**Kick-off memo: leg extension machine for home gyms**

Home lifters who already own Olympic plates want to train the front and back of the thigh without buying two machines. We will make one plate-loaded leg extension machine that also serves for leg curls, lying face down. It is a middle-priced product, at 2,000 a year.

**Users and loads**
- User up to 160 kg. Both legs together push up to 550 N at the shins.
- Each hand pulls up to 350 N when seated and 250 N when lying.
- Up to 80 kg of plates working and another 80 kg stored on the machine. Plates are 450 mm across with a 50.4 mm bore; a 20 kg plate is up to 45 mm thick.

**Exercise**
- Resistance from the first degree, never below a quarter of the plates' weight at the shins.
- At least 90° of travel in both exercises.
- Start angle set without tools, in steps of 20° or less, with a pull under 50 N.
- At least 60 mm of adjustment for shin length.
- Seat-to-back angle from 115° or less to 160° or more.

**Size and safety**
- Parked for seated use, with plates and any floor protection: within 1.9 m by 1.4 m, and 1.4 m high.
- 60 kg or less without plates and floor protection, so that two people can move it.
- Moving plates clear floor and frame by 10 mm.
- Anything flexible that holds up the load breaks at no less than six times its working load.

**Surroundings**
Spare room or garage: dry, but with sweat and knocks. The floor must not be marked. The buyer puts it together from sub-assemblies with hand tools.

**Maker**
A steel-tube fabricator with a small upholstery room. There is no money for press tools on the frame, and welding is by hand in fixtures.

---

**What the loads ask for**

Owners add one more plate than the label says, so I size the load path for 100 kg of plates, 650 N at the shins and 1,780 N (181 kg) on the pads. The shin load acts on the seat's centre line, but the plates are 450 mm across and must hang beside the user. The machine therefore has a bench in the middle and a loaded frame on the right, and the force must cross between them.

**Making the plates pull from the first degree**

The simplest machine hangs the plates on the shin arm. With the arm straight down they have no leverage, so the first degrees are free. That fails the brief.

A second option is a horn fixed to the knee shaft, about 180 mm out to give half the plates' weight at the shins. Swung from 45° below level to 45° above, its pull varies between 71 and 100%. The plates' rims also rise to 660 + 127 + 225 = 1,012 mm, beside the user's hands.

I choose a round cam at the knee that winds a cable over a pulley and lifts a separate, low lever. The cable's centre runs at 115.5 mm radius, so 90° on the rim draws in 181 mm. At rest the horn is 468 mm behind the lever's pivot and the cable pulls at 298 mm, so 100 kg gives 981 × 468 / 298 = 1.54 kN, or about 1.6 kN with the lever's own weight. A 7 × 19 steel rope that breaks at 12 kN has a factor of 7.5.

The cable ends are swaged steel stops on shoulders. Set screws only lock the stops and touch no wire. The guard's lip is 4 mm above the pulley's rim, too close for the 5 mm cable to jump out.

**One arm, two exercises**

The arm must start hanging down for extensions and forward for curls. It turns freely on its own two bearings, and a sprung plunger locks it to a disc on the cam. Twenty oblong holes lie on an 84 mm radius, on a 15° pitch; four of the circle's 24 places are left out.

At the longest reach, 650 N × 0.442 m / 0.084 m puts 3.4 kN on the 10 mm tip: 44 MPa in shear, easy for 42CrMo4. The spring (1.5 N/mm, pressed 12 mm at rest and 22 mm when drawn) asks for 18 to 33 N.

The roller is carried from the right only. A second arm on the left would need another post and bearing where the user gets on. The axle is 38 × 4 tube, and 650 N at 345 mm from the slider gives 224 N m / 3,290 mm³ = 68 MPa, so one side is enough for the axle, though not yet for the arm's bearings. It is welded to a 60 × 40 slider that telescopes in the 70 × 50 arm, with four pin holes 25 mm apart.

The knee shaft is plain ground 25 mm bar in 42CrMo4, without shoulder or weld to start a crack. End screws clamp the cam's boss between the bearings.

**A bench that does not tip**

The frame is mainly 70 × 50 × 2 tube in S235. The side frame, arm and lever have 3 mm walls, and the cam post, brace and pulley stub are S355. With all 1,780 N placed 300 mm ahead of the front post, the beam sees 534 N m / 7,750 mm³ = 69 MPa.

The side frame's floor rail runs well forward. The line along the outer edges of its foot and the left front foot therefore crosses the centre line about 35 mm ahead of the seat's nose. Where bolts would dent the thin tube, 16 mm crush tubes are welded in flush.

**Upright, reclined and flat**

A backrest locked by a small disc at the hinge is compact. At 60 mm radius, though, 1 mm of pin play becomes 13 mm at the top of the pad, and 700 N on the pad, about 390 mm up from the hinge, puts 4.5 kN on the pin. I use a curved sector at 243 mm that passes through the beam: 3 mm of play and 1.1 kN. Five slots, 19° apart, give 101° to 177°. Flat, the sector's heel lies on the beam.

The seat narrows behind its nose to leave room for fingers round the side grips. The 25 × 3 handles in S355 see about 130 MPa at 400 N a hand, and the rear bar about 60 MPa at 300 N.

**Plates, working and stored**

The horn and the storage peg are 48 mm tube for the 50.4 mm bore. The horn has 202 mm for plates inside its collar and the peg 203 mm; four 45 mm plates need 180 mm. With 980 N centred 145 mm from the lever, the horn carries 142 N m / 3,190 mm³ = 45 MPa. A rubber bumper takes the landing lever, and a rubber buffer on the cam gives with it, so that the cable is not jerked.

**Making 2,000 a year**

- **Tubes** are sawn, drilled in jigs and MIG welded. This asks for stock sections, plain mitres and vents.
- **Plates** are laser cut in a few thicknesses, with no cut hole used as a running fit.
- **Bearing hubs** are bored right through after welding, because the weld pulls them. Circlips serve as shoulders.
- **Handles** are draw-bent on one 50 mm radius.
- **Feet, roller discs and bumper** are moulded in simple tools, with no undercuts.
- **Pad covers** are die-cut vinyl, sewn and stapled to routed plywood over moulded foam.
- **Bought:** bearings, bushes, pulley, cable and stops, detent pins, plugs, shoulder screws, liner and fasteners.

Steel frames are powder-coated against sweat, with seats and threads masked.

**Order of assembly**

The factory welds, bores, coats, fits bearings and upholsters. Then:

1. Bolt the stabilisers, ties and side frame to the bench frame.
2. Hang the lever on its shoulder screw and bolt on the cable's end fitting.
3. Slide in the shaft, then the cam, seat the cable's stop, and add the arm.
4. Fit the pulley and guard, then the slider and roller.
5. Fit the backrest carrier, handles and pads.

**Check against the brief**

- **User, 160 kg:** to be tested; 69 MPa in the beam by the sum above.
- **Legs, 550 N:** to be tested. At 650 N and the longest reach I estimate 6.9 kN on an arm bearing rated at about 5.9 to 6.5 kN static, and 5.8 kN at 550 N, which leaves no reserve for jerks. The arm needs larger bearings, set further apart.
- **Hands, 350 and 250 N:** to be tested. The tubes are strong enough by the sums above, at 400 and 300 N, but their mounting plates and welds still have to be worked out.
- **Plates, 80 kg working and 80 kg stored:** they fit. Strength is to be tested, above all at the corner of the stub's root weld, where the margin is smallest. Load-test the first side frame.
- **Resistance:** missed with few plates. It is lowest at the very start with the longest reach, about 0.32 of the plates' weight before the arm's own weight, which helps the legs there. With few plates and the arm started far back, it can fall below a quarter. A spring that draws the lever down must make up for the arm's weight; its force has to be worked out, and adds to the cable's load.
- **Travel, 90°:** met from the extension and curl holes; the cam's stop allows 165°. From the holes above them the roller reaches the seat sooner, and on an empty bench the axle's end can touch the cable fitting, so the axle must be shortened at that end.
- **Start angle, 20° and 50 N:** met, 15° steps over the range that each exercise starts from, and 33 N with the arm's weight held off the pin.
- **Shin length, 60 mm:** met, 75 mm.
- **Backrest, 115° to 160°:** met, 101° to 177°. Laid flat, the pads leave a gap of about 90 mm.
- **Parked size, 1.9 × 1.4 × 1.4 m:** met, about 1.67 × 1.22 m with mat and stored plates, and 1.26 m high at the steepest backrest.
- **Mass, 60 kg:** missed, at an estimated 70 kg. The separate side frame that keeps the plates low costs this. Question to the buyer: may it be moved in two parts, each under 60 kg, by undoing the side frame's four bolts?
- **Plate clearance, 10 mm:** met. It is least at the side rail's flange, about 29 mm with the bumper unloaded. Landing plates can crush the rubber by 18 mm at most, down to its screw. The horn then moves 18 × 508 / 408 = 22 mm, and √(153² + 189²) − 225 = 18 mm is left. The floor tie sits well back for this: 30 mm further forward, the gap would be 13 mm unloaded, 9 to 10 mm under 100 kg, and nothing with the rubber crushed.
- **Cable factor of six:** met by the rope, 7.5 at 100 kg without the spring, which may add up to 12 / 6 − 1.6 = 0.4 kN. The swaged stops' hold isn't shown: a pull test must reach 6 × 1.6 = 9.6 kN, and more with the spring.
- **Floor:** guarded from dents by moulded feet on a 6 mm rubber mat. Rubber can stain vinyl floors, so a non-staining grade must be chosen.
- **Sweat and knocks:** not shown. The coating needs salt and impact tests, and the bare steel faces of the knee's bearings need protection.
- **Hand tools:** met; the sub-assemblies join with screws, bolts and pins.
- **Cost:** not costed; the middle price has still to be shown.

Plates must be lowered, not dropped. I estimate that 100 kg falling more than about 60 mm bends the horn, and hard drops can mark the bearings. Lifters do let go, and a bent horn can shed its plates, so a damper must brake the end of the lever's fall, yet yield when plates are lowered slowly, or the cable would go slack and the legs lose their load. It has to be sized for 100 kg from the full lift, and adds mass and cost. The cable has no adjuster yet. At rest it pulls 86 mm from the knee's axis, so 1.5 mm of slack frees the first degree. An adjuster must take up stretch and the buffer's give.

The model that follows still lacks the damper, the spring and the adjuster. These, the arm's new bearings and the buyer's answer on the mass must come before its release.

design.py (build123d, millimetres) builds the pieces and their assembly, and ends with product, the parts list, where each made piece names the folder of its shop programs. Its other words: bodies: what moves as one, the first standing still; joins: how the copies of a body hold; joints: a tree, each at 0 in the pose drawn; after: joints that move first; holds_by: the pair that keeps a setting, or hand, or load; stops: copies that meet at the end of a range; couples: gears, screws, belts and cables; springs: their two ends; cables: drawn only; order: each copy with the way it comes from, and how far; show: about six seconds of the product at work; comes_out: pulls right out; seat: steadied by a rider; in_place: wound, tied or threaded where it sits; carries: the load of its use; yearly: how many are made in a year; spec: the ratings, loads, sizes and flows of such a product; turn: leaves its place by turning; tolerances: datums, sizes and fits that matter, by piece. Part 1 of 3:

FILE: design.py
"""Plate-loaded leg extension and prone leg curl bench. x: to the user's left, y: rearward, z: up."""
from collections import namedtuple
from functools import cache
from math import acos, asin, atan2, cos, degrees, hypot, radians, sin, sqrt, tan

from build123d import *


# Stock
WIDE, DEEP, WALL, CORNER = 70, 50, 2, 4  # frame tube
HEAVY_WALL = 3  # of the arm, its slider, the lever, the handles and the side frame
THIN, MEDIUM, THICK, TAPPED = 3, 5, 6, 8  # plate and flat bar
FLAT, UPRIGHT, SQUARE, LIGHT = (WIDE, DEEP), (DEEP, WIDE), (DEEP, DEEP), (40, 30)  # sections: across, high
M8_HOLE, M10_HOLE, M12_HOLE, VENT = 9, 11, 12.5, 6
CRUSH_D = 16  # a tube is welded in, flush, where a bolt would dent the frame tube
PLAY = 0.4  # of a round piece in the hole that it is welded into
SQUEEZE = 1.6  # rubber and foam are this much tight on their tubes

# Base
MAT_W, MAT_L, MAT_T, MAT_X, MAT_Y = 1220, 1580, 6, -185, 102
SOLE, FOOT_WALL, FOOT_DEEP, FOOT_SLANT, FOOT_RIM = 6, 3, 45, 18, 3
BASE_Z = MAT_T + SOLE + DEEP / 2
BASE_TOP = BASE_Z + DEEP / 2
FLANGE_L, FLANGE_W, FLANGE_PITCH = 146, 54, 108
FRONT_Y, FRONT_L = -222, 480
REAR_Y, REAR_X, REAR_L = 760, 250, 810
RAIL_Y = FRONT_Y + WIDE / 2 + THICK
RAIL_L = REAR_Y - WIDE / 2 - THICK - RAIL_Y
POST_Y, REAR_POST_Y = 25, 590
TIE_Y, TIE_L = 330, 650  # far enough back for landing plates to clear the side rail's flange
SIDE_X, SIDE_Y = -470, -607
SIDE_L = TIE_Y - WIDE / 2 - THICK - SIDE_Y
CROSS_Z = 168
CROSS_L = -SIDE_X - WIDE / 2 - DEEP / 2 - 2 * THICK
HORN_D, HORN_L, HORN_STOP, PEG_L, PEG_RING_H, STOP_D = 48, 330, 92, 213, 10, 80  # 48 takes the 50.4 bore of an Olympic plate
PLATE_D, PLATE_T, PLATE_BORE = 450, 28, 50.4

# Beam and seat; places on the beam run rearward from the front post
BEAM_Z, BEAM_FALL, BEAM_FRONT, BEAM_REAR = 497, 8.5, -232, 870
BAR_L = 226
STRIP_L, STRIP_W, STRIP_PITCH, SEAT_STRIPS = 190, 50, 156, (-200, 58)  # the pads are screwed to strips
SEAT_AT, SEAT_L, SEAT_T, NOSE_R, BOARD_AT, TAIL_L, TAIL_R, TAIL_EDGE = -360, 512, 61, 40, 8, 130, 350, 12
SEAT_W, WAIST_W, SEAT_REAR_W, WAIST_AT, WAIST_R = 476, 408, 304, 62, 100  # the waist leaves room for the fingers round the grips
VINYL, PIPING_D, PIPING_SUNK = 1, 4, 0.2
SEAM, CORD_D = 8, 3  # the lap of a sewn seam, and the roller's drawcords
BOARD_T, LIP, NUT_D, NUT_RECESS_D, NUT_FLANGE_T = 12, 20, 10, 23, 1.5
HANDLE_D, HANDLE_R, HANDLE_AT, HANDLE_X = 25, 50, 6, 266
HANDLE_RISE, HANDLE_UP, HANDLE_KINK, HANDLE_L = 168, 18, 24, 216
MOUNT_L, MOUNT_W, MOUNT_PITCH = 104, 44, 70
HANDLEBAR_AT, HANDLEBAR_W, HANDLEBAR_L, HANDLEBAR_LEAN = 802, 394, 198, 12
GRIP_D, SEAT_GRIP_L, BAR_GRIP_L, RING_L, CAP_L, CAP_END = 32, 157, 98, 10, 18, 3

# Backrest; places on it run up from the hinge
HINGE_AT, HINGE_UP, HINGE_R, HINGE_LAP, BACK_RISE = 175, 19, 17, 20, 51.5
BACK_AT, BACK_L, BACK_W, BACK_TOP_R, BACK_CORNER, BACK_T, BACK_EDGE, BACK_UP = 68, 705, 356, 131, 35, 50, 14, 10
CARRIER_AT, CARRIER_L, BACK_STRIPS = 140, 500, (230, 610)
CARRIER_Z = BACK_UP - MEDIUM - LIGHT[1] / 2
SECTOR_R, SECTOR_W, SECTOR_STEP, SECTOR_TAIL, BACK_SETTINGS = 243, 40, 19, 95, range(-1, 4)
SECTOR_SLOT, SECTOR_FOOT = (20, 13), 110
TAB_H, TAB_SLOT = LIGHT[1] - WALL / 2, THICK + PLAY  # the sector's tab ends within the carrier's top wall, where the weld fills the slot
PIN_D, PIN_GRIP, PIN_TIP, PIN_EYE_Z, PIN_RING_R, PIN_PULL = 12, 80, 12.5, 10.8, 14.85, 64  # detent pin 12 x 80
BOSS_D, BOSS_L = 22, PIN_GRIP - WIDE - 1  # makes the beam up to the pin's grip
PIN_AT = HINGE_AT + sqrt(SECTOR_R**2 - (HINGE_UP + DEEP / 2) ** 2)
PIN_ANGLE = -BACK_RISE - BEAM_FALL - degrees(asin((HINGE_UP + DEEP / 2) / SECTOR_R))
BACK_FLAT = -SECTOR_STEP * BACK_SETTINGS[-1] - 0.1  # the heel meets the beam within the pin's play

# Cam and arm
AXIS_Y, AXIS_Z, CABLE_X, CABLE_D = -399, 660, -422, 5
Hub = namedtuple("Hub", "d length bearing width race groove clip slot")
POST_HUB = Hub(60, 104, 52, 15, 33.6, 55, 2, 2.15)  # bearings 6205 and circlips DIN 472 52 x 2
ARM_HUB = Hub(55, 88, 47, 12, 32, 49.5, 1.75, 1.85)  # bearings 6005 and circlips DIN 472 47 x 1.75
SEAT_TIGHT = 0.02  # N7
SHAFT_D, SHAFT_TAP, SHAFT_SHORT, SPACER_D, SPACER_BORE, CAM_BOSS_L = 25, 24, 0.5, 32, 26, 17
CAM_BOSS_X, ARM_X = -431, -365
SHAFT_FROM, SHAFT_TO = CAM_BOSS_X - POST_HUB.length, CAM_BOSS_X + CAM_BOSS_L + ARM_HUB.length
SHAFT_L = SHAFT_TO - SHAFT_FROM - 2 * SHAFT_SHORT
DISC_R, TRACK_R, TRACK_IN, TRACK_FROM, TRACK_TO = 113, 122, 104, 22, 191
CAM_R = DISC_R + CABLE_D / 2
ARM_ANGLE, ARM_TOP, ARM_L = 294, 58, 325
INDEX_R, INDEX_STEP, INDEX_W, INDEX_L = 84, 15, 11, 18
SETTINGS = [*range(-2, 14), *range(16, 20)]  # steps forward of the arm as drawn: 16 ahead of the seat
CLAMP_AT, CLAMP_IN, CLAMP_OUT, CLAMP_BELOW, CLAMP_ABOVE, CLAMP_W, FLARE_R = 8, 9, 21, 33, 21, 20, 30  # about where the cable touches the rim
CABLE_HOLE, SWAGE_D, SWAGE_L, SWAGE_HOLE, SWAGE_LOCKS = CABLE_D + 0.5, 10, 28, 10.5, (8, 22)
CLAMP_SEAT = 4
STOP_PEG_D, STOP_PEG_L, STOP_PEG_R, STOP_PEG_AT = 20, 20, 100, 202
REST_PEG_R, REST_PEG_L, BUFFER_D, BUFFER_L = 60, 46, 50, 34  # a rubber-sleeved peg lies on the post at rest
REST_PEG_AT = 180 + degrees(acos((DEEP + BUFFER_D) / 2 / REST_PEG_R))
HOUSING_D, HOUSING_L, HOUSING_BORE, HOUSING_END, HOUSING_GAP = 24, 84, 16, 8, 1.5
HOUSING_X = CABLE_X + THICK / 2 + HOUSING_GAP
TIP_D, TIP_L, GUIDE_D, GUIDE_L, PULL, STEM_D, STEM_HOLE, STUD_D, STUD_L = 10, 9, 15.6, 36, 10, 8, 8.5, 6, 14
SPRING_D, SPRING_WIRE, SPRING_FREE = 14.5, 1.4, 52
SPRING_L = HOUSING_L - HOUSING_END - GUIDE_L
KNOB_D, KNOB_L, KNOB_NECK = 34, 26, 20
SLIDER, SLIDER_FROM, SLIDER_TO, LINER_L, LINER_LIP = (40, 60), 140, 400, 100, 4
BARB_AT, BARB_W, BARB_H = 85, 4, 1  # the liner's barb snaps into a hole in the arm, on the post's side
REACH_AT, REACH_STEP, REACH_COUNT, REACH_PULL = 305, 25, 4, 64  # detent pin 12 x 50
AXLE_AT, AXLE_AHEAD, AXLE_D, AXLE_WALL, AXLE_X, AXLE_L = 365, 38, 38, 4, -410, 577
ROLLER_R, ROLLER_EDGE, CORD_R, GATHERS, DISC_D, DISC_H, DISC_WALL = 57, 7, 40, 28, 98, 12, 3
ROLLER_X, ROLLER_STOP_D = -323, 54
PLUG_HEAD, PLUG_L, ROUND_PLUG_HEAD, SHORT_PLUG_L = 5, 17, 4, 13
AXLE_PLUG_L, AXLE_PLUG_HEAD, DISC_SEAT = 18, 4, 4
ROLLER_L = AXLE_X + AXLE_L + AXLE_PLUG_HEAD - DISC_SEAT - ROLLER_X

# Pulley and weight lever
PULLEY_Y, PULLEY_Z, PULLEY_D, PULLEY_R, PULLEY_W = -207, 745, 100, 41, 22  # the rim runs too close under the guard's lip for a slack cable to pass
PULLEY_SLEEVE_D, PULLEY_SLEEVE_BORE, PULLEY_SLEEVE_L = 20, 12.2, CABLE_X - PULLEY_W / 2 - SIDE_X + WIDE / 2
STUB_RISE, STUB_OVER = 40, 28
STUB_L = (PULLEY_Y - AXIS_Y - DEEP / 2) / cos(radians(STUB_RISE))
GUARD_R, GUARD_TOP, GUARD_FRONT, GUARD_REAR, GUARD_W = 48, 57, -134, 30, 27
PIVOT_Y, PIVOT_Z, LEVER_FALL, LEVER_NOSE, LEVER_L, HORN_AT = -322, 473, 23, 28, 570, 508
CLEVIS_W, CLEVIS_GAP, CLEVIS_END = 70, WIDE, 19
PIVOT_D, PIVOT_L, PIVOT_HOLE, BUSH_D, SLEEVE_D, SLEEVE_L = 16, CLEVIS_GAP + 2 * MEDIUM, 16.1, 18, 24, CLEVIS_GAP - 3  # shoulder screws ISO 7379
LEVER_REACH = PIVOT_Y - AXIS_Y - DEEP / 2
ANCHOR_AT, ANCHOR_L, EYE_AT, EYE_UP = 435, 81, 450, 88
END_W, END_H, END_BEHIND, END_SEAT, END_AHEAD, END_MOUTH = 20, 25, 15, 44, 54, 8
SWIVEL_D, SWIVEL_EYE, SWIVEL_L, SWIVEL_BASE, SWIVEL_BORE = 16, 16.2, END_W + 0.5, 24, 10.5
SPACER_L = CABLE_X - END_W / 2 - SIDE_X - DEEP / 2
BRACE_Z = 338
BRACE_L = (POST_Y - AXIS_Y - DEEP) / cos(radians(LEVER_FALL))
BUMPER_D, BUMPER_H, BUMPER_BASE = 48, 30, 6
REST_AT = (POST_Y - PIVOT_Y + (WIDE / 2 + BUMPER_H + TAPPED) * sin(radians(LEVER_FALL))) / cos(radians(LEVER_FALL))

# Frames of reference; a tube runs along its own y, a plate lies in its own xy, a round piece stands on its own z
ACROSS, UP, RIGHT = Plane.YZ.location, Rot(90, 0, 0), Rot(0, 0, 90)
BEAM = Pos(0, POST_Y, BEAM_Z) * Rot(-BEAM_FALL, 0, 0)
SEAT = BEAM * Pos(0, SEAT_AT, DEEP / 2 + MEDIUM)
HINGE = BEAM * Pos(0, HINGE_AT, DEEP / 2 + HINGE_UP)
BACK = HINGE * Rot(BACK_RISE + BEAM_FALL, 0, 0)
BACK_PAD = BACK * Pos(0, BACK_AT, BACK_UP)
HANDLEBAR = BEAM * Pos(0, HANDLEBAR_AT, -DEEP / 2 - THICK - HANDLE_D / 2) * Rot(-HANDLEBAR_LEAN, 0, 0)
CAM = Pos(CABLE_X, AXIS_Y, AXIS_Z) * ACROSS
CLAMP = CAM * Rot(0, 0, CLAMP_AT) * Pos(CAM_R, 0, 0)
ARM = Pos(ARM_X, AXIS_Y, AXIS_Z) * Rot(ARM_ANGLE, 0, 0)
PLUNGER = ARM * Pos(HOUSING_X - ARM_X, INDEX_R, 0) * ACROSS
REACH_PIN = ARM * Pos(DEEP / 2, REACH_AT, 0) * ACROSS
AXLE = ARM * Pos(-ARM_X, AXLE_AT, -AXLE_AHEAD) * ACROSS
STUB = Pos(SIDE_X, PULLEY_Y, PULLEY_Z) * Rot(STUB_RISE, 0, 0)
PULLEY = Pos(CABLE_X, PULLEY_Y, PULLEY_Z) * ACROSS
LEVER = Pos(SIDE_X, PIVOT_Y, PIVOT_Z) * Rot(-LEVER_FALL, 0, 0)
REST = LEVER * Pos(0, REST_AT, -WIDE / 2 - BUMPER_H - TAPPED)
HORN = LEVER * Pos(DEEP / 2 + 4, HORN_AT, 0) * Rot(0, -90, 0)
EYE = (LEVER * Pos(CABLE_X - SIDE_X, EYE_AT, EYE_UP)).position
CABLE_ANGLE = degrees(atan2(PULLEY_Z - EYE.Z, PULLEY_Y - EYE.Y) - asin(PULLEY_R / hypot(PULLEY_Z - EYE.Z, PULLEY_Y - EYE.Y)))
CABLE_END = Pos(EYE) * ACROSS * Rot(0, 0, CABLE_ANGLE)
FOOT, TOP = (Align.CENTER, Align.CENTER, Align.MIN), (Align.CENTER, Align.CENTER, Align.MAX)


def pair(pitch, middle=0):
    return [middle - pitch / 2, middle + pitch / 2]


def polar(r, angle):
    return r * cos(radians(angle)), r * sin(radians(angle))


# Tubes
def tube(section, start, end, mitres=(0, 0), across=(), down=(), vents=(), wall=WALL):
    """Rectangular tube along y. A mitre leans that end's top toward +y. across: (y, z, d) and down: (y, d) go through both walls; vents: y, in the -x wall."""
    wide, high = section
    lean = [tan(radians(m)) * high / 2 for m in mitres]
    with BuildPart() as part:
        with BuildSketch(Plane.XZ.offset(high - start)):
            RectangleRounded(wide, high, 2 * wall)
            RectangleRounded(wide - 2 * wall, high - 2 * wall, wall, mode=Mode.SUBTRACT)
        extrude(amount=start - end - 2 * high)
        with BuildSketch(Plane.YZ):
            Polygon((start - 2 * lean[0], -high), (end - 2 * lean[1], -high), (end + 2 * lean[1], high), (start + 2 * lean[0], high), align=None)
        extrude(amount=wide, both=True, mode=Mode.INTERSECT)
        for y, z, d in across:
            with Locations(Pos(0, y, z) * ACROSS):
                Cylinder(d / 2, 2 * wide, mode=Mode.SUBTRACT)
        for y, d in down:
            with Locations((0, y, 0)):
                Cylinder(d / 2, 2 * high, mode=Mode.SUBTRACT)
        for y in vents:
            with Locations(Pos(0, y, 0) * ACROSS):
                Cylinder(VENT / 2, wide, align=TOP, mode=Mode.SUBTRACT)
    return part.part


def flange_holes(middle):
    return [(y, 0, CRUSH_D + PLAY) for y in pair(FLANGE_PITCH, middle)]


def under_beam(y):
    """Length of the post that stands on the base rail at y."""
    return BEAM_Z - (y - POST_Y) * tan(radians(BEAM_FALL)) - DEEP / 2 / cos(radians(BEAM_FALL)) - BASE_TOP


def make_base_rail():
    return tube(FLAT, 0, RAIL_L, across=flange_holes(TIE_Y - RAIL_Y))


def make_front_post():
    return tube(FLAT, 0, under_beam(POST_Y), (0, BEAM_FALL), flange_holes(CROSS_Z - BASE_TOP))


def make_rear_post():
    return tube(FLAT, 0, under_beam(REAR_POST_Y), (0, BEAM_FALL), vents=[40])


SLOT_W = THICK + 4
SLOT_FROM = HINGE_AT + sqrt((SECTOR_R - SECTOR_W / 2) ** 2 - (HINGE_UP + DEEP) ** 2) - 4
SLOT_TO = HINGE_AT + SECTOR_R + SECTOR_W / 2 + 3


def make_beam():
    across = [(y, 0, CRUSH_D + PLAY) for y in pair(MOUNT_PITCH, HANDLE_AT)] + [(PIN_AT, 0, M12_HOLE)]
    with BuildPart() as part:
        add(tube(FLAT, BEAM_FRONT, BEAM_REAR, across=across, down=[(y, CRUSH_D + PLAY) for y in pair(MOUNT_PITCH, HANDLEBAR_AT)]))
        with BuildSketch():
            SlotCenterPoint((0, (SLOT_FROM + SLOT_TO) / 2), (0, SLOT_TO - SLOT_W / 2), SLOT_W)  # the sector passes through
        extrude(amount=DEEP, both=True, mode=Mode.SUBTRACT)
    return part.part


def make_seat_bar():
    return tube(SQUARE, -BAR_L / 2, BAR_L / 2)


def make_front_stabiliser():
    return tube(FLAT, -FRONT_L / 2, FRONT_L / 2, across=flange_holes(0))


def make_rear_stabiliser():
    return tube(FLAT, -REAR_X, REAR_L - REAR_X, across=flange_holes(0), vents=[-SIDE_X])


def make_floor_tie():
    return tube(FLAT, 0, TIE_L, across=flange_holes(-SIDE_X - WIDE / 2 - THICK))


def make_cross_tie():
    return tube(UPRIGHT, 0, CROSS_L, vents=[CROSS_L - 40])


def make_side_rail():
    return tube(FLAT, 0, SIDE_L, wall=HEAVY_WALL)


def make_cam_post():
    top = AXIS_Z - BASE_TOP
    return tube(FLAT, 0, top - 22, across=[(top, 0, POST_HUB.d)], vents=[40], wall=HEAVY_WALL)  # the hub lies in the saddle


def make_rest_post():
    return tube(SQUARE, 0, REST.position.Z - BASE_TOP, (0, LEVER_FALL), flange_holes(CROSS_Z - BASE_TOP), wall=HEAVY_WALL)


def make_brace():
    return tube(UPRIGHT, 0, BRACE_L, (-LEVER_FALL, -LEVER_FALL), vents=[BRACE_L - 60], wall=HEAVY_WALL)


def make_stub():
    return tube(FLAT, -STUB_L, STUB_OVER, (STUB_RISE, 0), [(0, 0, PULLEY_SLEEVE_D + PLAY)], wall=HEAVY_WALL)


def make_arm():
    return tube(UPRIGHT, -ARM_TOP, ARM_L, across=[(0, 0, ARM_HUB.d + PLAY), (INDEX_R, 0, HOUSING_D + PLAY), (REACH_AT, 0, M12_HOLE)], vents=[ARM_L - BARB_AT], wall=HEAVY_WALL)


def make_slider():
    """Telescopes in the arm to suit the shin; the axle is welded into a saddle in its front."""
    holes = [(REACH_AT - k * REACH_STEP, 0, M12_HOLE) for k in range(REACH_COUNT)]
    return tube(SLIDER, SLIDER_FROM, SLIDER_TO, across=[*holes, (AXLE_AT, -AXLE_AHEAD, AXLE_D)], wall=HEAVY_WALL)


def make_lever():
    return tube(UPRIGHT, -LEVER_NOSE, LEVER_L, across=[(0, 0, SLEEVE_D + PLAY), (HORN_AT, 0, HORN_D + PLAY)], vents=[80], wall=HEAVY_WALL)


def make_anchor():
    return tube(UPRIGHT, 0, ANCHOR_L, across=[(EYE_UP - WIDE / 2, ANCHOR_AT - EYE_AT, CRUSH_D + PLAY)])


def make_carrier():
    with BuildPart() as part:
        add(tube(LIGHT, CARRIER_AT, CARRIER_AT + CARRIER_L))
        with BuildSketch(), Locations((0, SECTOR_R)):
            SlotCenterToCenter(SECTOR_W, TAB_SLOT, rotation=90)  # takes the sector's tab
        extrude(amount=LIGHT[1], both=True, mode=Mode.SUBTRACT)
    return part.part


def sleeve(outside, inside, length):
    with BuildPart() as part:
        Cylinder(outside / 2, length, align=FOOT)
        if inside:
            Hole(inside / 2)
    return part.part


def make_horn():
    return sleeve(HORN_D, HORN_D - 2 * WALL, HORN_L)


def make_peg():
    return sleeve(HORN_D, HORN_D - 2 * WALL, PEG_L)


def make_axle():
    return sleeve(AXLE_D, AXLE_D - 2 * AXLE_WALL, AXLE_L)


def make_pivot_sleeve():
    return sleeve(SLEEVE_D, BUSH_D, SLEEVE_L)


def make_long_crush_tube():
    return sleeve(CRUSH_D, M10_HOLE, WIDE)


def make_short_crush_tube():
    return sleeve(CRUSH_D, M10_HOLE, DEEP)


def make_pin_boss():
    return sleeve(BOSS_D, M12_HOLE, BOSS_L)


def make_stop_peg():
    return sleeve(STOP_PEG_D, 0, STOP_PEG_L)


def make_rest_peg():
    return sleeve(STOP_PEG_D, 0, REST_PEG_L)


def make_buffer():
    """Hard rubber, 80 Shore A. Catches the arm when it is let go, and gives as the lever lands, so that the cable takes none of the blow."""
    return sleeve(BUFFER_D, STOP_PEG_D - SQUEEZE, BUFFER_L)


def make_cam_boss():
    """Carries the index disc, clamped on the shaft between the bearings."""
    return sleeve(SPACER_D, SHAFT_D, CAM_BOSS_L)


def make_pulley_sleeve():
    return sleeve(PULLEY_SLEEVE_D, PULLEY_SLEEVE_BORE, PULLEY_SLEEVE_L)


def make_seat_grip():
    return sleeve(GRIP_D, HANDLE_D - SQUEEZE, SEAT_GRIP_L)


def make_bar_grip():
    return sleeve(GRIP_D, HANDLE_D - SQUEEZE, BAR_GRIP_L)


def handle_path(side):
    """Corners of a seat handle's centre line, about the middle of the beam."""
    bend = Vector(side * HANDLE_X, 0, 0)
    kink = bend + Vector(0, *polar(HANDLE_RISE, 180 - HANDLE_UP))
    return [Vector(side * (WIDE / 2 + THICK), 0, 0), bend, kink, kink + Vector(0, *polar(HANDLE_L, 180 - HANDLE_UP + HANDLE_KINK))]


HANDLEBAR_PATH = [Vector(side * HANDLEBAR_W / 2, 0, z) for side, z in ((-1, -HANDLEBAR_L), (-1, 0), (1, 0), (1, -HANDLEBAR_L))]

def bent_tube(corners):
    with BuildPart() as part:
        with BuildLine() as path:
            FilletPolyline(*corners, radius=HANDLE_R)
        with BuildSketch(Plane(corners[0], z_dir=corners[1] - corners[0])):
            Circle(HANDLE_D / 2)
            Circle(HANDLE_D / 2 - HEAVY_WALL, mode=Mode.SUBTRACT)
        sweep(path=path.line)
    return part.part


def make_left_handle():
    return bent_tube(handle_path(1))


def make_right_handle():
    return bent_tube(handle_path(-1))


def make_handlebar():
    return bent_tube(HANDLEBAR_PATH)


# Plates
def plate(length, width, thickness, radius, holes=(), d=0):
    with BuildPart() as part:
        with BuildSketch():
            RectangleRounded(length, width, radius)
            if holes:
                with Locations(*holes):
                    Circle(d / 2, mode=Mode.SUBTRACT)
        extrude(amount=thickness)
    return part.part


def make_flange():
    return plate(FLANGE_L, FLANGE_W, THICK, 6, [(x, 0) for x in pair(FLANGE_PITCH)], M10_HOLE)

def make_handle_mount():
    return plate(MOUNT_W, MOUNT_L, THICK, 6, [(0, y) for y in pair(MOUNT_PITCH)], M10_HOLE)


def make_pad_strip():
    return plate(STRIP_L, STRIP_W, MEDIUM, 10, [(x, 0) for x in pair(STRIP_PITCH)], M8_HOLE)


def make_arm_cap():
    """Closes the roller arm's top, the lever and the stub, so that they keep their shape under twist."""
    return plate(DEEP - WALL, WIDE - WALL, THIN, 2 * HEAVY_WALL - WALL / 2)


def make_rest_plate():
    return plate(DEEP - WALL, DEEP + 10, TAPPED, 6, [(0, 0)], 8)  # tapped M8


def make_plate_stop():
    return sleeve(STOP_D, HORN_D + PLAY, THICK)


def make_roller_stop():
    return sleeve(ROLLER_STOP_D, AXLE_D + PLAY, THIN)


def make_index_disc():
    with BuildPart() as part:
        with BuildSketch():
            Circle(DISC_R)
            with Locations(Rot(0, 0, CLAMP_AT) * Pos(CAM_R - CLAMP_IN, CLAMP_ABOVE)):  # seat of the cable clamp
                Rectangle(CLAMP_OUT, DISC_R, align=(Align.MIN, Align.MAX), mode=Mode.SUBTRACT)
            Circle(SPACER_D / 2 + 0.1, mode=Mode.SUBTRACT)
            with PolarLocations(REST_PEG_R, 1, REST_PEG_AT):
                Circle(STOP_PEG_D / 2 + 0.1, mode=Mode.SUBTRACT)
            with Locations(*[Rot(0, 0, ARM_ANGLE - k * INDEX_STEP) * Pos(INDEX_R, 0) for k in SETTINGS]):
                SlotOverall(INDEX_L, INDEX_W, mode=Mode.SUBTRACT)
        extrude(amount=THICK)
    return part.part


def make_track_flange():
    with BuildPart() as part:
        with BuildSketch() as outline:
            with BuildLine():
                inner, outer = (CenterArc((0, 0), r, TRACK_FROM, TRACK_TO - TRACK_FROM) for r in (TRACK_IN, TRACK_R))
                Line(inner @ 0, outer @ 0)
                Line(inner @ 1, outer @ 1)
            make_face()
            fillet(outline.vertices(), 2)
        extrude(amount=THIN)
    return part.part


def make_gusset():
    """Laps the sides of the cam post and the stub, about the middle of the stub's root."""
    back, low, high, reach, half = -38, -45, 18, 60, 18
    ends = [Vector(polar(reach, STUB_RISE)) + Vector(polar(half, STUB_RISE + turn)) for turn in (-90, 90)]
    with BuildPart() as part:
        with BuildSketch() as outline:
            Polygon((back, low), (-10, low), *ends, (0, high), (back, high), align=None)
            fillet(outline.vertices(), 5)
        extrude(amount=THICK)
    return part.part


def make_hinge_lug():
    """Laps the beam's side."""
    with BuildPart() as part:
        with BuildSketch() as outline:
            Circle(HINGE_R)
            Rectangle(2 * HINGE_R, HINGE_UP + HINGE_LAP, align=(Align.CENTER, Align.MAX))
            fillet(outline.vertices().group_by(Axis.Y)[0], 4)
            Circle(PIVOT_D / 2 + 0.15, mode=Mode.SUBTRACT)
        extrude(amount=MEDIUM)
    return part.part


def make_hinge_ear():
    """Reaches from the backrest's carrier to the hinge."""
    top, bottom, end = CARRIER_Z + LIGHT[1] / 2 - CORNER, CARRIER_Z - LIGHT[1] / 2 + CORNER, CARRIER_AT + 55
    with BuildPart() as part:
        with BuildSketch() as outline:
            with BuildLine():
                arc = CenterArc((0, 0), HINGE_R, 75, 195)
                Polyline(arc @ 1, (CARRIER_AT - 20, bottom), (end, bottom), (end, top), (BACK_AT - 10, top + 4), arc @ 0)
            make_face()
            fillet(outline.vertices().filter_by_position(Axis.X, HINGE_R, end), 4)
            Circle(SLEEVE_D / 2 + 0.1, mode=Mode.SUBTRACT)
        extrude(amount=THICK)
    return part.part


def make_sector():
    """An arc about the hinge as far as the last slot, and a straight tail. Its tab passes through the carrier and is welded to both walls."""
    root, first = CARRIER_Z - LIGHT[1] / 2, PIN_ANGLE + BACK_SETTINGS[0] * SECTOR_STEP
    heel = Rot(0, 0, -BACK_RISE - BEAM_FALL - BACK_FLAT) * Pos(SECTOR_R, -HINGE_UP)  # lies on the beam with the backrest down
    with BuildPart() as part:
        with BuildSketch():
            with BuildLine():
                inner, outer = (CenterArc((0, 0), r, first, -first) for r in pair(SECTOR_W, SECTOR_R))
                tail = [PolarLine(arc @ 0, SECTOR_TAIL, first - 90) for arc in (inner, outer)]
                TangentArc(tail[0] @ 1, tail[1] @ 1, tangent=tail[0] % 1)
                Line(inner @ 1, outer @ 1)
            make_face()
            with Locations(heel):
                Rectangle(SECTOR_FOOT, 40, align=(Align.CENTER, Align.MIN))
            with Locations((SECTOR_R, root)):
                Rectangle(200, 100, align=(Align.CENTER, Align.MIN), mode=Mode.SUBTRACT)
                Rectangle(SECTOR_W, TAB_H, align=(Align.CENTER, Align.MIN))
            with PolarLocations(SECTOR_R, len(BACK_SETTINGS), first, len(BACK_SETTINGS) * SECTOR_STEP):
                SlotOverall(*SECTOR_SLOT, mode=Mode.SUBTRACT)
        extrude(amount=THICK)
    return part.part


def make_lever_clevis():
    """A U on z = 0, for the lever's pivot screw along x."""
    top = LEVER_REACH + CLEVIS_END
    with BuildPart() as part:
        with BuildSketch(Plane.XZ):
            with Locations((0, top)):
                RectangleRounded(PIVOT_L, 2 * top, 2 * MEDIUM)
                RectangleRounded(CLEVIS_GAP, 2 * (top - MEDIUM), MEDIUM, mode=Mode.SUBTRACT)
        extrude(amount=CLEVIS_W / 2, both=True)
        with BuildSketch(Plane.YZ):
            Rectangle(CLEVIS_W, top, align=(Align.CENTER, Align.MIN))
            with Locations((0, LEVER_REACH)):
                Circle(PIVOT_HOLE / 2, mode=Mode.SUBTRACT)
        extrude(amount=PIVOT_L, both=True, mode=Mode.INTERSECT)
    return part.part


def guard_cheek():
    """The guard's face about the pulley bolt, up to where its bend starts."""
    top = GUARD_TOP - 2 * THIN
    with BuildSketch() as cheek:
        with BuildLine():
            rim = CenterArc((0, 0), GUARD_R, 225, 135 + degrees(acos(GUARD_REAR / GUARD_R)))
            nose = RadiusArc((GUARD_FRONT, 31), (-55, 0), 130)
            Line(nose @ 1, rim @ 0)
            Polyline(rim @ 1, (GUARD_REAR, top), (GUARD_FRONT, top), nose @ 0)
        make_face()
        Circle(M12_HOLE / 2, mode=Mode.SUBTRACT)
        with PolarLocations(27, 2, 135):
            SlotOverall(38, 10, rotation=90, mode=Mode.SUBTRACT)
    return cheek.sketch


def make_pulley_guard():
    with BuildPart() as part:
        extrude(guard_cheek(), amount=THIN, dir=(0, 0, 1))
        with BuildSketch(Plane.YZ.offset(GUARD_FRONT)):  # the lip that is bent over the pulley
            with Locations((GUARD_TOP - 2 * THIN, -THIN)):
                Circle(2 * THIN)
                Circle(THIN, mode=Mode.SUBTRACT)
                Rectangle(2 * THIN, 2 * THIN, align=Align.MIN, mode=Mode.INTERSECT)
            with Locations((GUARD_TOP, -THIN)):
                Rectangle(THIN, GUARD_W - 2 * THIN, align=Align.MAX)
        extrude(amount=GUARD_REAR - GUARD_FRONT)
    return part.part


# Turned and drilled pieces
def turned(*profile):
    """A piece from its half section, as (diameter, z)."""
    with BuildPart() as part:
        with BuildSketch(Plane.XZ):
            Polygon(*[(d / 2, z) for d, z in profile], align=None)
        revolve(axis=Axis.Z)
    return part.part


def make_shaft():
    """One ground diameter, with no shoulder or weld to start a crack; tapped M10 at both ends."""
    with BuildPart() as part:
        Cylinder(SHAFT_D / 2, SHAFT_L)
        chamfer(part.edges().filter_by(GeomType.CIRCLE), 1)
        with Locations(Pos(0, 0, SHAFT_L / 2), Rot(180, 0, 0) * Pos(0, 0, SHAFT_L / 2)):
            Hole(5, SHAFT_TAP)
    return part.part


def clip_place(hub):
    """How far the inner wall of each circlip's groove lies from the hub's middle."""
    return hub.length / 2 - hub.width - hub.clip


def bearing_hub(hub):
    """Bored right through in one pass after welding; two circlips are the bearings' shoulders."""
    with BuildPart() as part:
        Cylinder(hub.d / 2, hub.length)
        Hole((hub.bearing - SEAT_TIGHT) / 2)
        chamfer(part.edges().filter_by(GeomType.CIRCLE), 0.5)
        with Locations(*[(0, 0, z) for z in pair(2 * clip_place(hub) + hub.slot)]):
            Cylinder(hub.groove / 2, hub.slot, mode=Mode.SUBTRACT)
    return part.part


def make_post_hub():
    return bearing_hub(POST_HUB)


def make_arm_hub():
    return bearing_hub(ARM_HUB)


def make_post_spacer():
    return sleeve(SPACER_D, SPACER_BORE, POST_HUB.length - 2 * POST_HUB.width)


def make_arm_spacer():
    return sleeve(SPACER_D, SPACER_BORE, ARM_HUB.length - 2 * ARM_HUB.width)


def make_anchor_spacer():
    """The bolt clamps it to the anchor, and the cable end swivels on its spigot."""
    return turned((SWIVEL_BORE, -SPACER_L), (SWIVEL_BASE, -SPACER_L), (SWIVEL_BASE, 0), (SWIVEL_D, 0), (SWIVEL_D, SWIVEL_L), (SWIVEL_BORE, SWIVEL_L))


def make_pin_housing():
    with BuildPart() as part:
        Cylinder(HOUSING_D / 2, HOUSING_L, align=FOOT)
        chamfer(part.edges().filter_by(GeomType.CIRCLE), 0.5)
        Hole(STEM_HOLE / 2)
        Cylinder(HOUSING_BORE / 2, HOUSING_L - HOUSING_END, align=FOOT, mode=Mode.SUBTRACT)
    return part.part


# tip, guide, a spring seat whose shoulder ends the pull, and a stem with an M6 stud; the knob tightens on the stem's end
PLUNGER_PROFILE = [(TIP_D - 2, -TIP_L), (TIP_D, 1 - TIP_L), (TIP_D, 0), (GUIDE_D - 1, 0), (GUIDE_D, 0.5), (GUIDE_D, GUIDE_L), (TIP_D + 1, GUIDE_L), (TIP_D + 1, GUIDE_L + SPRING_L - PULL),
                   (STEM_D, GUIDE_L + SPRING_L - PULL), (STEM_D, HOUSING_L), (STUD_D, HOUSING_L), (STUD_D, HOUSING_L + STUD_L - 1), (STUD_D - 2, HOUSING_L + STUD_L)]


def make_plunger():
    return turned((0, -TIP_L), *PLUNGER_PROFILE, (0, HOUSING_L + STUD_L))


KNOB_NECK_L, KNOB_FLARE, KNOB_EDGE, KNOB_TAP, KNOB_RELIEF = 8, 15, 8, 17, (6.6, 3)


def make_knob():
    with BuildPart() as part:
        add(turned((0, 0), (KNOB_NECK, 0), (KNOB_NECK, KNOB_NECK_L), (KNOB_D, KNOB_FLARE), (KNOB_D, KNOB_L), (0, KNOB_L)))
        fillet(part.edges().filter_by(GeomType.CIRCLE).sort_by(Axis.Z)[-1], KNOB_EDGE)
        Cylinder(STUD_D / 2, KNOB_TAP, align=FOOT, mode=Mode.SUBTRACT)
        Cylinder(KNOB_RELIEF[0] / 2, KNOB_RELIEF[1], align=FOOT, mode=Mode.SUBTRACT)  # clears the thread's run-out
    return part.part


AXLE_PLUG_D, AXLE_SPIGOT_D = AXLE_D - 3, AXLE_D - 2 * AXLE_WALL - 0.4


def make_axle_plug():
    """Tapped M8 for the roller's screw."""
    return turned((8, -AXLE_PLUG_L), (AXLE_SPIGOT_D - 2, -AXLE_PLUG_L), (AXLE_SPIGOT_D, 1 - AXLE_PLUG_L), (AXLE_SPIGOT_D, 0), (AXLE_PLUG_D, 0), (AXLE_PLUG_D, AXLE_PLUG_HEAD), (8, AXLE_PLUG_HEAD))


FITTING_D, GRIP_BORE, GRIP_SCREW = GRIP_D + 1, HANDLE_D + 0.5, 3


def grip_fitting(length, end):
    """Bright ring or cap of a grip, with an M3 set screw underneath."""
    with BuildPart() as part:
        Cylinder(FITTING_D / 2, length, align=FOOT)
        chamfer(part.edges().filter_by(GeomType.CIRCLE), 1)
        Cylinder(GRIP_BORE / 2, length - end, align=FOOT, mode=Mode.SUBTRACT)
        with Locations(Pos(0, 0, RING_L / 2) * ACROSS):
            Cylinder(GRIP_SCREW / 2, GRIP_D, align=FOOT, mode=Mode.SUBTRACT)
    return part.part


def make_grip_ring():
    return grip_fitting(RING_L, 0)


def make_grip_cap():
    return grip_fitting(CAP_L, CAP_END)


DRILL_POINT = tan(radians(31)) / 2  # rise of a twist drill's cone, for each mm of diameter
SWAGE_SEATS = {"clamp": Pos(0, -CLAMP_SEAT, 0) * Plane((0, 0, 0), (1, 0, 0), (0, -1, 0)).location, "end": Pos(END_SEAT, 0, 0) * Plane((0, 0, 0), (0, -1, 0), (-1, 0, 0)).location}


def swage_seat():
    """The stop's bore, along z from its conical seat, with two M8 holes toward x for the screws that lock the stop."""
    with BuildPart() as part:
        add(turned((0, -SWAGE_HOLE * DRILL_POINT), (SWAGE_HOLE, 0), (SWAGE_HOLE, 3 * SWAGE_L), (0, 3 * SWAGE_L)))
        with Locations(*[Pos(0, 0, z) * ACROSS for z in SWAGE_LOCKS]):
            Cylinder(4, 2 * CLAMP_OUT, align=FOOT)
    return part.part


def cable_way():
    """The clamp's slot: straight below, and above it the rim's arc on one side and the flare on the other."""
    half, end = CABLE_HOLE / 2, CLAMP_ABOVE + 3
    with BuildSketch() as way:
        with BuildLine():
            rim = CenterArc((-CAM_R, 0), CAM_R - half, 0, degrees(asin(end / (CAM_R - half))))
            flare = CenterArc((FLARE_R, 0), FLARE_R - half, 180, -degrees(asin(end / (FLARE_R - half))))
            Polyline(rim @ 0, (-half, -CLAMP_BELOW - 3), (half, -CLAMP_BELOW - 3), flare @ 0)
            Line(rim @ 1, flare @ 1)
        make_face()
    return way.sketch


def make_cable_clamp():
    """The cable is laid in from the post's side and its stop drawn up into the bore. It leaves in line with the rim, and at rest lies on the flare."""
    with BuildPart() as part:
        with Locations((-CLAMP_IN, -CLAMP_BELOW, 0)):
            Box(CLAMP_IN + CLAMP_OUT, CLAMP_BELOW + CLAMP_ABOVE, CLAMP_W, align=(Align.MIN, Align.MIN, Align.CENTER))
        extrude(Pos(0, 0, CABLE_HOLE / 2) * cable_way(), amount=CLAMP_W, dir=(0, 0, -1), mode=Mode.SUBTRACT)
        add(SWAGE_SEATS["clamp"] * swage_seat(), mode=Mode.SUBTRACT)
    return part.part


def make_cable_end():
    """Threaded on the cable before the stops are swaged."""
    with BuildPart() as part:
        with Locations((-END_BEHIND, 0, 0)):
            Box(END_BEHIND + END_AHEAD, END_H, END_W, align=(Align.MIN, Align.CENTER, Align.CENTER))
        Hole(SWIVEL_EYE / 2)
        with Locations(Pos(END_AHEAD, 0, 0) * ACROSS):
            CounterSinkHole(CABLE_HOLE / 2, END_MOUTH / 2, counter_sink_angle=90)
        add(SWAGE_SEATS["end"] * swage_seat(), mode=Mode.SUBTRACT)
    return part.part


# Mouldings
def make_foot_cap():
    """Pushed over a tube that runs along -y and ends at y = 0."""
    top, bottom, wide = DEEP / 2 + FOOT_WALL, -DEEP / 2 - SOLE, WIDE / 2 + FOOT_WALL
    with BuildPart() as part:
        with BuildSketch(Plane.YZ):
            Polygon((-FOOT_DEEP, bottom), (4 + FOOT_SLANT, bottom), (4, top), (-FOOT_DEEP, top), align=None)
        extrude(amount=wide, both=True)
        fillet([e for e in part.edges() if e.center().Y > 1 - FOOT_DEEP and e.center().Z > bottom + 1], 4)
        with BuildSketch(Plane.XY.offset(bottom)) as rim:
            with Locations((0, -FOOT_DEEP)):
                Rectangle(2 * (wide + FOOT_RIM), FOOT_DEEP + 4 + FOOT_SLANT + FOOT_RIM, align=(Align.CENTER, Align.MIN))
            fillet(rim.vertices().group_by(Axis.Y)[-1], 7)
        extrude(amount=SOLE + 1)
        add(foot_pocket(), mode=Mode.SUBTRACT)
    return part.part


def foot_pocket():
    with BuildPart() as part:
        with BuildSketch(Plane.XZ.offset(FOOT_DEEP)):
            RectangleRounded(WIDE - SQUEEZE, DEEP - SQUEEZE, CORNER - SQUEEZE / 2)
        extrude(amount=-FOOT_DEEP - FOOT_SLANT)
        with BuildSketch(Plane.YZ):
            Polygon((-FOOT_DEEP, -DEEP / 2), (FOOT_SLANT - 4, -DEEP / 2), (0, DEEP / 2 - WALL), (0, DEEP / 2), (-FOOT_DEEP, DEEP / 2), align=None)
        extrude(amount=WIDE, both=True, mode=Mode.INTERSECT)
    return part.part


def make_bumper():
    return turned((M8_HOLE, 0), (BUMPER_D, 0), (BUMPER_D - 4, BUMPER_H), (19, BUMPER_H), (18, BUMPER_BASE), (M8_HOLE, BUMPER_BASE))


def roller_disc(blend, *centre):
    """A shallow dome with its rim on z = 0; centre is the section from the dome's outer face round to its inner face."""
    with BuildPart() as part:
        with BuildSketch(Plane.XZ) as section:
            with BuildLine():
                hub = Polyline(*[(d / 2, z) for d, z in centre])
                rim = Polyline((DISC_D / 2, 2.5), (DISC_D / 2, 0), (DISC_D / 2 - 4.5, 0))
                RadiusArc(hub @ 0, rim @ 0, 130)
                RadiusArc(hub @ 1, rim @ 1, 130)
            make_face()
            fillet([v for v in section.vertices() if v.Y > 1 and M8_HOLE < v.X < DISC_D / 3], blend)
            fillet(section.vertices().group_by(Axis.X)[-1].sort_by(Axis.Y)[-1], 1)
        revolve(axis=Axis.Z)
    return part.part


def make_outer_disc():
    return roller_disc(1, (21, DISC_H), (20, DISC_SEAT + DISC_WALL), (M8_HOLE, DISC_SEAT + DISC_WALL), (M8_HOLE, DISC_SEAT), (24, DISC_SEAT), (25, DISC_H - DISC_WALL))


def make_inner_disc():
    return roller_disc(3, (AXLE_D + 16, DISC_H), (AXLE_D + 10, DISC_H), (AXLE_D + 0.6, DISC_H - 5), (AXLE_D + 0.4, 0), (AXLE_D + 6, 0), (AXLE_D + 7, 5), (AXLE_D + 15, DISC_H - DISC_WALL))


def make_peg_ring():
    """Covers the peg's weld, and carries the stored plates."""
    return turned((HORN_D + 12, 0), (STOP_D, 0), (STOP_D - 2, PEG_RING_H), (HORN_D - SQUEEZE, PEG_RING_H), (HORN_D - SQUEEZE, 6))


def make_mat():
    with BuildPart() as part:
        Box(MAT_W, MAT_L, MAT_T, align=FOOT)
    return part.part


# Upholstery; a board's underside is z = 0
SEAT_NUTS = [(x, y - SEAT_AT) for x in pair(STRIP_PITCH) for y in SEAT_STRIPS]
BACK_SEAM = BACK_T - BACK_EDGE
BACK_NUTS = [(x, y - BACK_AT) for x in pair(STRIP_PITCH) for y in BACK_STRIPS]


def seat_plan(grow, front=-2 * NOSE_R, rear=SEAT_L + NOSE_R):
    """The seat from above, its sides moved out by grow."""
    waist = Vector(WAIST_W / 2, WAIST_AT)
    half = [waist + (Vector(SEAT_W / 2, -NOSE_R) - waist) * 2, waist, waist + (Vector(SEAT_REAR_W / 2, SEAT_L) - waist) * 1.2]
    with BuildSketch() as plan:
        Polygon(*half, *[(-p.X, p.Y) for p in half[::-1]], align=None)
        fillet(plan.vertices().filter_by_position(Axis.Y, 0, SEAT_L), WAIST_R)
        if grow:
            offset(amount=grow, kind=Kind.INTERSECTION)
        with Locations((0, front)):
            Rectangle(2 * SEAT_W, rear - front, align=(Align.CENTER, Align.MIN), mode=Mode.INTERSECT)
    return plan.sketch

def seat_side(grow):
    """The cushion from the side: a rolled nose that hangs in front of the board, a flat top and a falling tail."""
    r, middle = NOSE_R + grow, SEAT_T - NOSE_R
    with BuildSketch() as side:
        with BuildLine():
            nose = CenterArc((0, middle), r, 90, 180)
            tail = CenterArc((SEAT_L - TAIL_L, SEAT_T - TAIL_R), TAIL_R + grow, 90, -degrees(asin((TAIL_L + grow) / (TAIL_R + grow))))
            Polyline(nose @ 1, (BOARD_AT + grow, middle - r), (BOARD_AT + grow, -grow), (SEAT_L + grow, -grow), tail @ 1)
            Line(tail @ 0, nose @ 0)
        make_face()
        fillet(side.vertices().group_by(Axis.X)[-1].sort_by(Axis.Y)[-1], TAIL_EDGE + grow)
    return side.sketch


def seat_shape(grow, wider):
    with BuildPart() as part:
        extrude(Plane.YZ * seat_side(grow), amount=SEAT_W, both=True)
        extrude(seat_plan(wider), amount=2 * SEAT_T, both=True, mode=Mode.INTERSECT)
    return part.part


def back_plan(inset):
    with BuildSketch() as plan:
        with BuildLine():
            corner, centre = Vector(BACK_W / 2, 0), Vector(0, BACK_L - BACK_TOP_R)
            start = degrees(acos(BACK_TOP_R / (corner - centre).length) - atan2(centre.Y, corner.X))
            crown = CenterArc(centre, BACK_TOP_R, start, 180 - 2 * start)
            Polyline(crown @ 1, -corner, corner, crown @ 0)
        make_face()
        fillet(plan.vertices().group_by(Axis.Y)[0], BACK_CORNER)
        if inset:
            offset(amount=-inset)
    return plan.sketch


@cache
def back_shape(grow):
    with BuildPart() as part:
        extrude(Pos(0, 0, -grow) * back_plan(-grow), amount=BACK_T + 2 * grow, dir=(0, 0, 1))
        fillet(part.edges().group_by(Axis.Z)[-1], BACK_EDGE + grow)
    return part.part

def board(plan, nuts):
    with BuildPart() as part:
        extrude(plan, amount=BOARD_T, dir=(0, 0, 1))
        with Locations(*[(x, y, BOARD_T) for x, y in nuts]):
            CounterBoreHole(NUT_D / 2, NUT_RECESS_D / 2, NUT_FLANGE_T)  # the tee nuts lie flush
    return part.part


def cushion(shape, plan):
    with BuildPart() as part:
        add(shape)
        extrude(plan, amount=BOARD_T, dir=(0, 0, 1), mode=Mode.SUBTRACT)
    return part.part


def make_seat_board():
    plan = seat_plan(0, BOARD_AT, SEAT_L)
    ends = plan.vertices().group_by(Axis.Y)
    return board(fillet(ends[0] + ends[-1], 5), SEAT_NUTS)


def make_seat_foam():
    return cushion(seat_shape(0, 0), seat_plan(5, BOARD_AT))


def make_seat_cover():
    """One panel from under the nose to under the tail; its edges are turned down inside the side panels and sewn to them."""
    with BuildPart() as part:
        add(seat_shape(VINYL, 0))
        add(seat_shape(0, -VINYL), mode=Mode.SUBTRACT)
        extrude(Plane.YZ * seat_side(-SEAM), amount=SEAT_W, both=True, mode=Mode.SUBTRACT)
        extrude(seat_plan(5, 0, SEAT_L), amount=BOARD_T, dir=(0, 0, 1), mode=Mode.SUBTRACT)
        extrude(seat_plan(5, BOARD_AT + LIP, SEAT_L - LIP), amount=VINYL, dir=(0, 0, -1), mode=Mode.SUBTRACT)
    return part.part


def seat_panel(keep):
    """A side panel, with a lip that is stapled under the board."""
    with BuildPart() as part:
        add(seat_shape(0, VINYL))
        add(seat_shape(VINYL, 0), mode=Mode.SUBTRACT)
        extrude(seat_plan(VINYL, BOARD_AT + LIP, SEAT_L - LIP) - seat_plan(-LIP), amount=VINYL, dir=(0, 0, -1))
        split(bisect_by=Plane.YZ, keep=keep)
    return part.part


def make_left_seat_panel():
    return seat_panel(Keep.TOP)


def make_right_seat_panel():
    return seat_panel(Keep.BOTTOM)


def make_back_board():
    return board(back_plan(0), BACK_NUTS)


def make_back_foam():
    return cushion(back_shape(0), back_plan(-5))


def back_band(outer, inner, low, high):
    return extrude(Pos(0, 0, low) * (back_plan(-outer) - back_plan(-inner)), amount=high - low, dir=(0, 0, 1))


def make_back_cover():
    """The face panel; its edge is drawn down over the foam and sewn inside the border."""
    with BuildPart() as part:
        add(back_shape(VINYL))
        add(back_shape(0), mode=Mode.SUBTRACT)
        split(bisect_by=Plane.XY.offset(BACK_SEAM))
        add(back_band(VINYL, -VINYL, BACK_SEAM - VINYL, BACK_SEAM))
        add(back_band(0, -VINYL, BACK_SEAM - SEAM, BACK_SEAM))
    return part.part


def back_border(keep):
    """Half of the strip round the pad's edge; its lip is pleated and stapled under the board."""
    with BuildPart() as part:
        add(back_band(VINYL, 0, 0, BACK_SEAM - VINYL))
        add(back_band(VINYL, -LIP, -VINYL, 0))
        split(bisect_by=Plane.YZ, keep=keep)
    return part.part


def make_left_back_border():
    return back_border(Keep.TOP)


def make_right_back_border():
    return back_border(Keep.BOTTOM)


def piping(path):
    with BuildPart() as part:
        with BuildSketch(Plane(path @ 0, z_dir=path % 0)):
            Circle(PIPING_D / 2)
        sweep(path=path)
    return part.part


def make_back_piping():
    return piping(back_plan(PIPING_SUNK - VINYL - PIPING_D / 2).faces()[0].outer_wire())


def make_back_welt():
    """The lower piping; its flange lies on the borders' lips, and is stapled with them."""
    with BuildPart() as part:
        add(make_back_piping())
        add(back_band(VINYL + PIPING_D / 2, -LIP, -1.5 * VINYL, -VINYL))
    return part.part


def seat_piping(side):
    """Lies in the seam of a side panel, over the nose, top and tail."""
    edges = [(e, e.center()) for e in seat_shape(VINYL, PIPING_D / 2 - PIPING_SUNK).edges()]
    return piping(Wire([e for e, at in edges if side * at.X > 1 and (at.Z > NOSE_R or not 0 < at.Y < SEAT_L - TAIL_EDGE)]))


CORDS = [Pos(0, 0, z) for z in pair(ROLLER_L - CORD_D - 2 * VINYL, ROLLER_L / 2)]


def roller_shape(grow, gathers=0):
    with BuildPart() as part:
        with Locations((0, 0, VINYL - grow)):
            Cylinder(ROLLER_R - VINYL + grow, ROLLER_L - 2 * VINYL + 2 * grow, align=FOOT)
        fillet(part.edges().filter_by(GeomType.CIRCLE), ROLLER_EDGE + grow)
        if gathers:
            with Locations((0, 0, ROLLER_L - 4.6)), PolarLocations(ROLLER_R - 4.5, gathers, 180 / gathers):
                Sphere(3.5 + grow)
    return part.part


def make_roller_foam():
    with BuildPart() as part:
        add(roller_shape(0))
        Hole((AXLE_D - SQUEEZE) / 2)
    return part.part


def make_roller_cover():
    """A rectangle, sewn into a sleeve with a hem at each end; the drawcords gather the ends in under the discs."""
    with BuildPart() as part:
        add(roller_shape(VINYL, GATHERS))
        add(roller_shape(0, GATHERS), mode=Mode.SUBTRACT)
        Hole(CORD_R)
        with Locations(*CORDS):
            Torus(CORD_R, CORD_D / 2 + VINYL - 0.1)
            Torus(CORD_R, CORD_D / 2, mode=Mode.SUBTRACT)
        with Locations((0, CORD_R - CORD_D, 0)):  # the cords' ends come out here
            Hole(CORD_D)
    return part.part


def make_drawcord():
    with BuildPart() as part:
        Torus(CORD_R, CORD_D / 2 - 0.1)
    return part.part


# Bought parts
def hex_head(flats, height):
    with BuildPart() as part:
        with BuildSketch():
            RegularPolygon(flats / 2, 6, major_radius=False)
        extrude(amount=height)
        add(turned((0, 0), (flats, 0), (1.16 * flats, 1), (1.16 * flats, height - 1), (flats, height), (0, height)), mode=Mode.INTERSECT)
    return part.part


def make_bolt(d, length):
    with BuildPart() as part:
        add(hex_head(d + 6, 0.63 * d))
        Cylinder(d / 2, length, align=TOP)
    return part.part


def make_nut(d):
    height = {10: 8.4, 12: 10.8}[d]
    with BuildPart() as part:
        add(hex_head(d + 6, height))
        with Locations((0, 0, height)):
            Cone(0.47 * (d + 6), 0.4 * (d + 6), 0.3 * d, align=FOOT)
        Hole(d / 2)
    return part.part


def make_socket_screw(d, length, head=True):
    """A button head screw, or without its head a set screw."""
    with BuildPart() as part:
        Cylinder(d / 2, length, align=TOP)
        if head:
            add(turned((0, 0), (1.75 * d, 0), (1.75 * d, 0.08 * d), (1.58 * d, 0.22 * d), (1.2 * d, 0.42 * d), (0.7 * d, 0.55 * d), (0, 0.55 * d)))
        with BuildSketch(Plane.XY.offset(0.55 * d * head)):
            RegularPolygon(d / 4, 6, major_radius=False)
        extrude(amount=-0.35 * d, mode=Mode.SUBTRACT)
    return part.part


def make_tee_nut():
    return turned((8, 1.5), (22, 1.5), (22, 0), (10, 0), (10, -9.5), (8, -9.5))  # without its four prongs


def make_staple():
    with BuildPart() as part:
        with Locations((0, 0, 0.65)):
            Box(12.8, 0.95, 8, align=TOP)
        Box(11.5, 0.95, 8, align=TOP, mode=Mode.SUBTRACT)
    return part.part


def make_pivot_screw():
    thread, neck, head = 18, 4, 10
    with BuildPart() as part:
        add(turned((0, head), (22, head), (24, head - 1), (24, 0), (PIVOT_D, 0), (PIVOT_D, -PIVOT_L), (9.6, -PIVOT_L), (9.6, -PIVOT_L - neck), (12, -PIVOT_L - neck), (12, -PIVOT_L - thread), (0, -PIVOT_L - thread)))
        with BuildSketch(Plane.XY.offset(head)):
            RegularPolygon(4, 6, major_radius=False)
        extrude(amount=-6.6, mode=Mode.SUBTRACT)
    return part.part


def make_bush():
    return turned((PIVOT_D + 0.06, 1), (24, 1), (24, 0), (BUSH_D, 0), (BUSH_D, -16), (PIVOT_D + 0.06, -16))


def make_circlip(hub):
    with BuildPart() as part:
        add(sleeve(hub.groove, hub.groove - 9, hub.clip))
        Box(8, hub.d, 2 * hub.slot, align=(Align.CENTER, Align.MIN, Align.CENTER), mode=Mode.SUBTRACT)
    return part.part


def make_swage():
    """A steel sleeve swaged on the cable's bare core; its nose lies in the conical seat."""
    nose = [(d, (d - SWAGE_HOLE) * DRILL_POINT) for d in (CABLE_D, SWAGE_D)]
    return turned(*nose, (SWAGE_D, SWAGE_L), (CABLE_D, SWAGE_L))
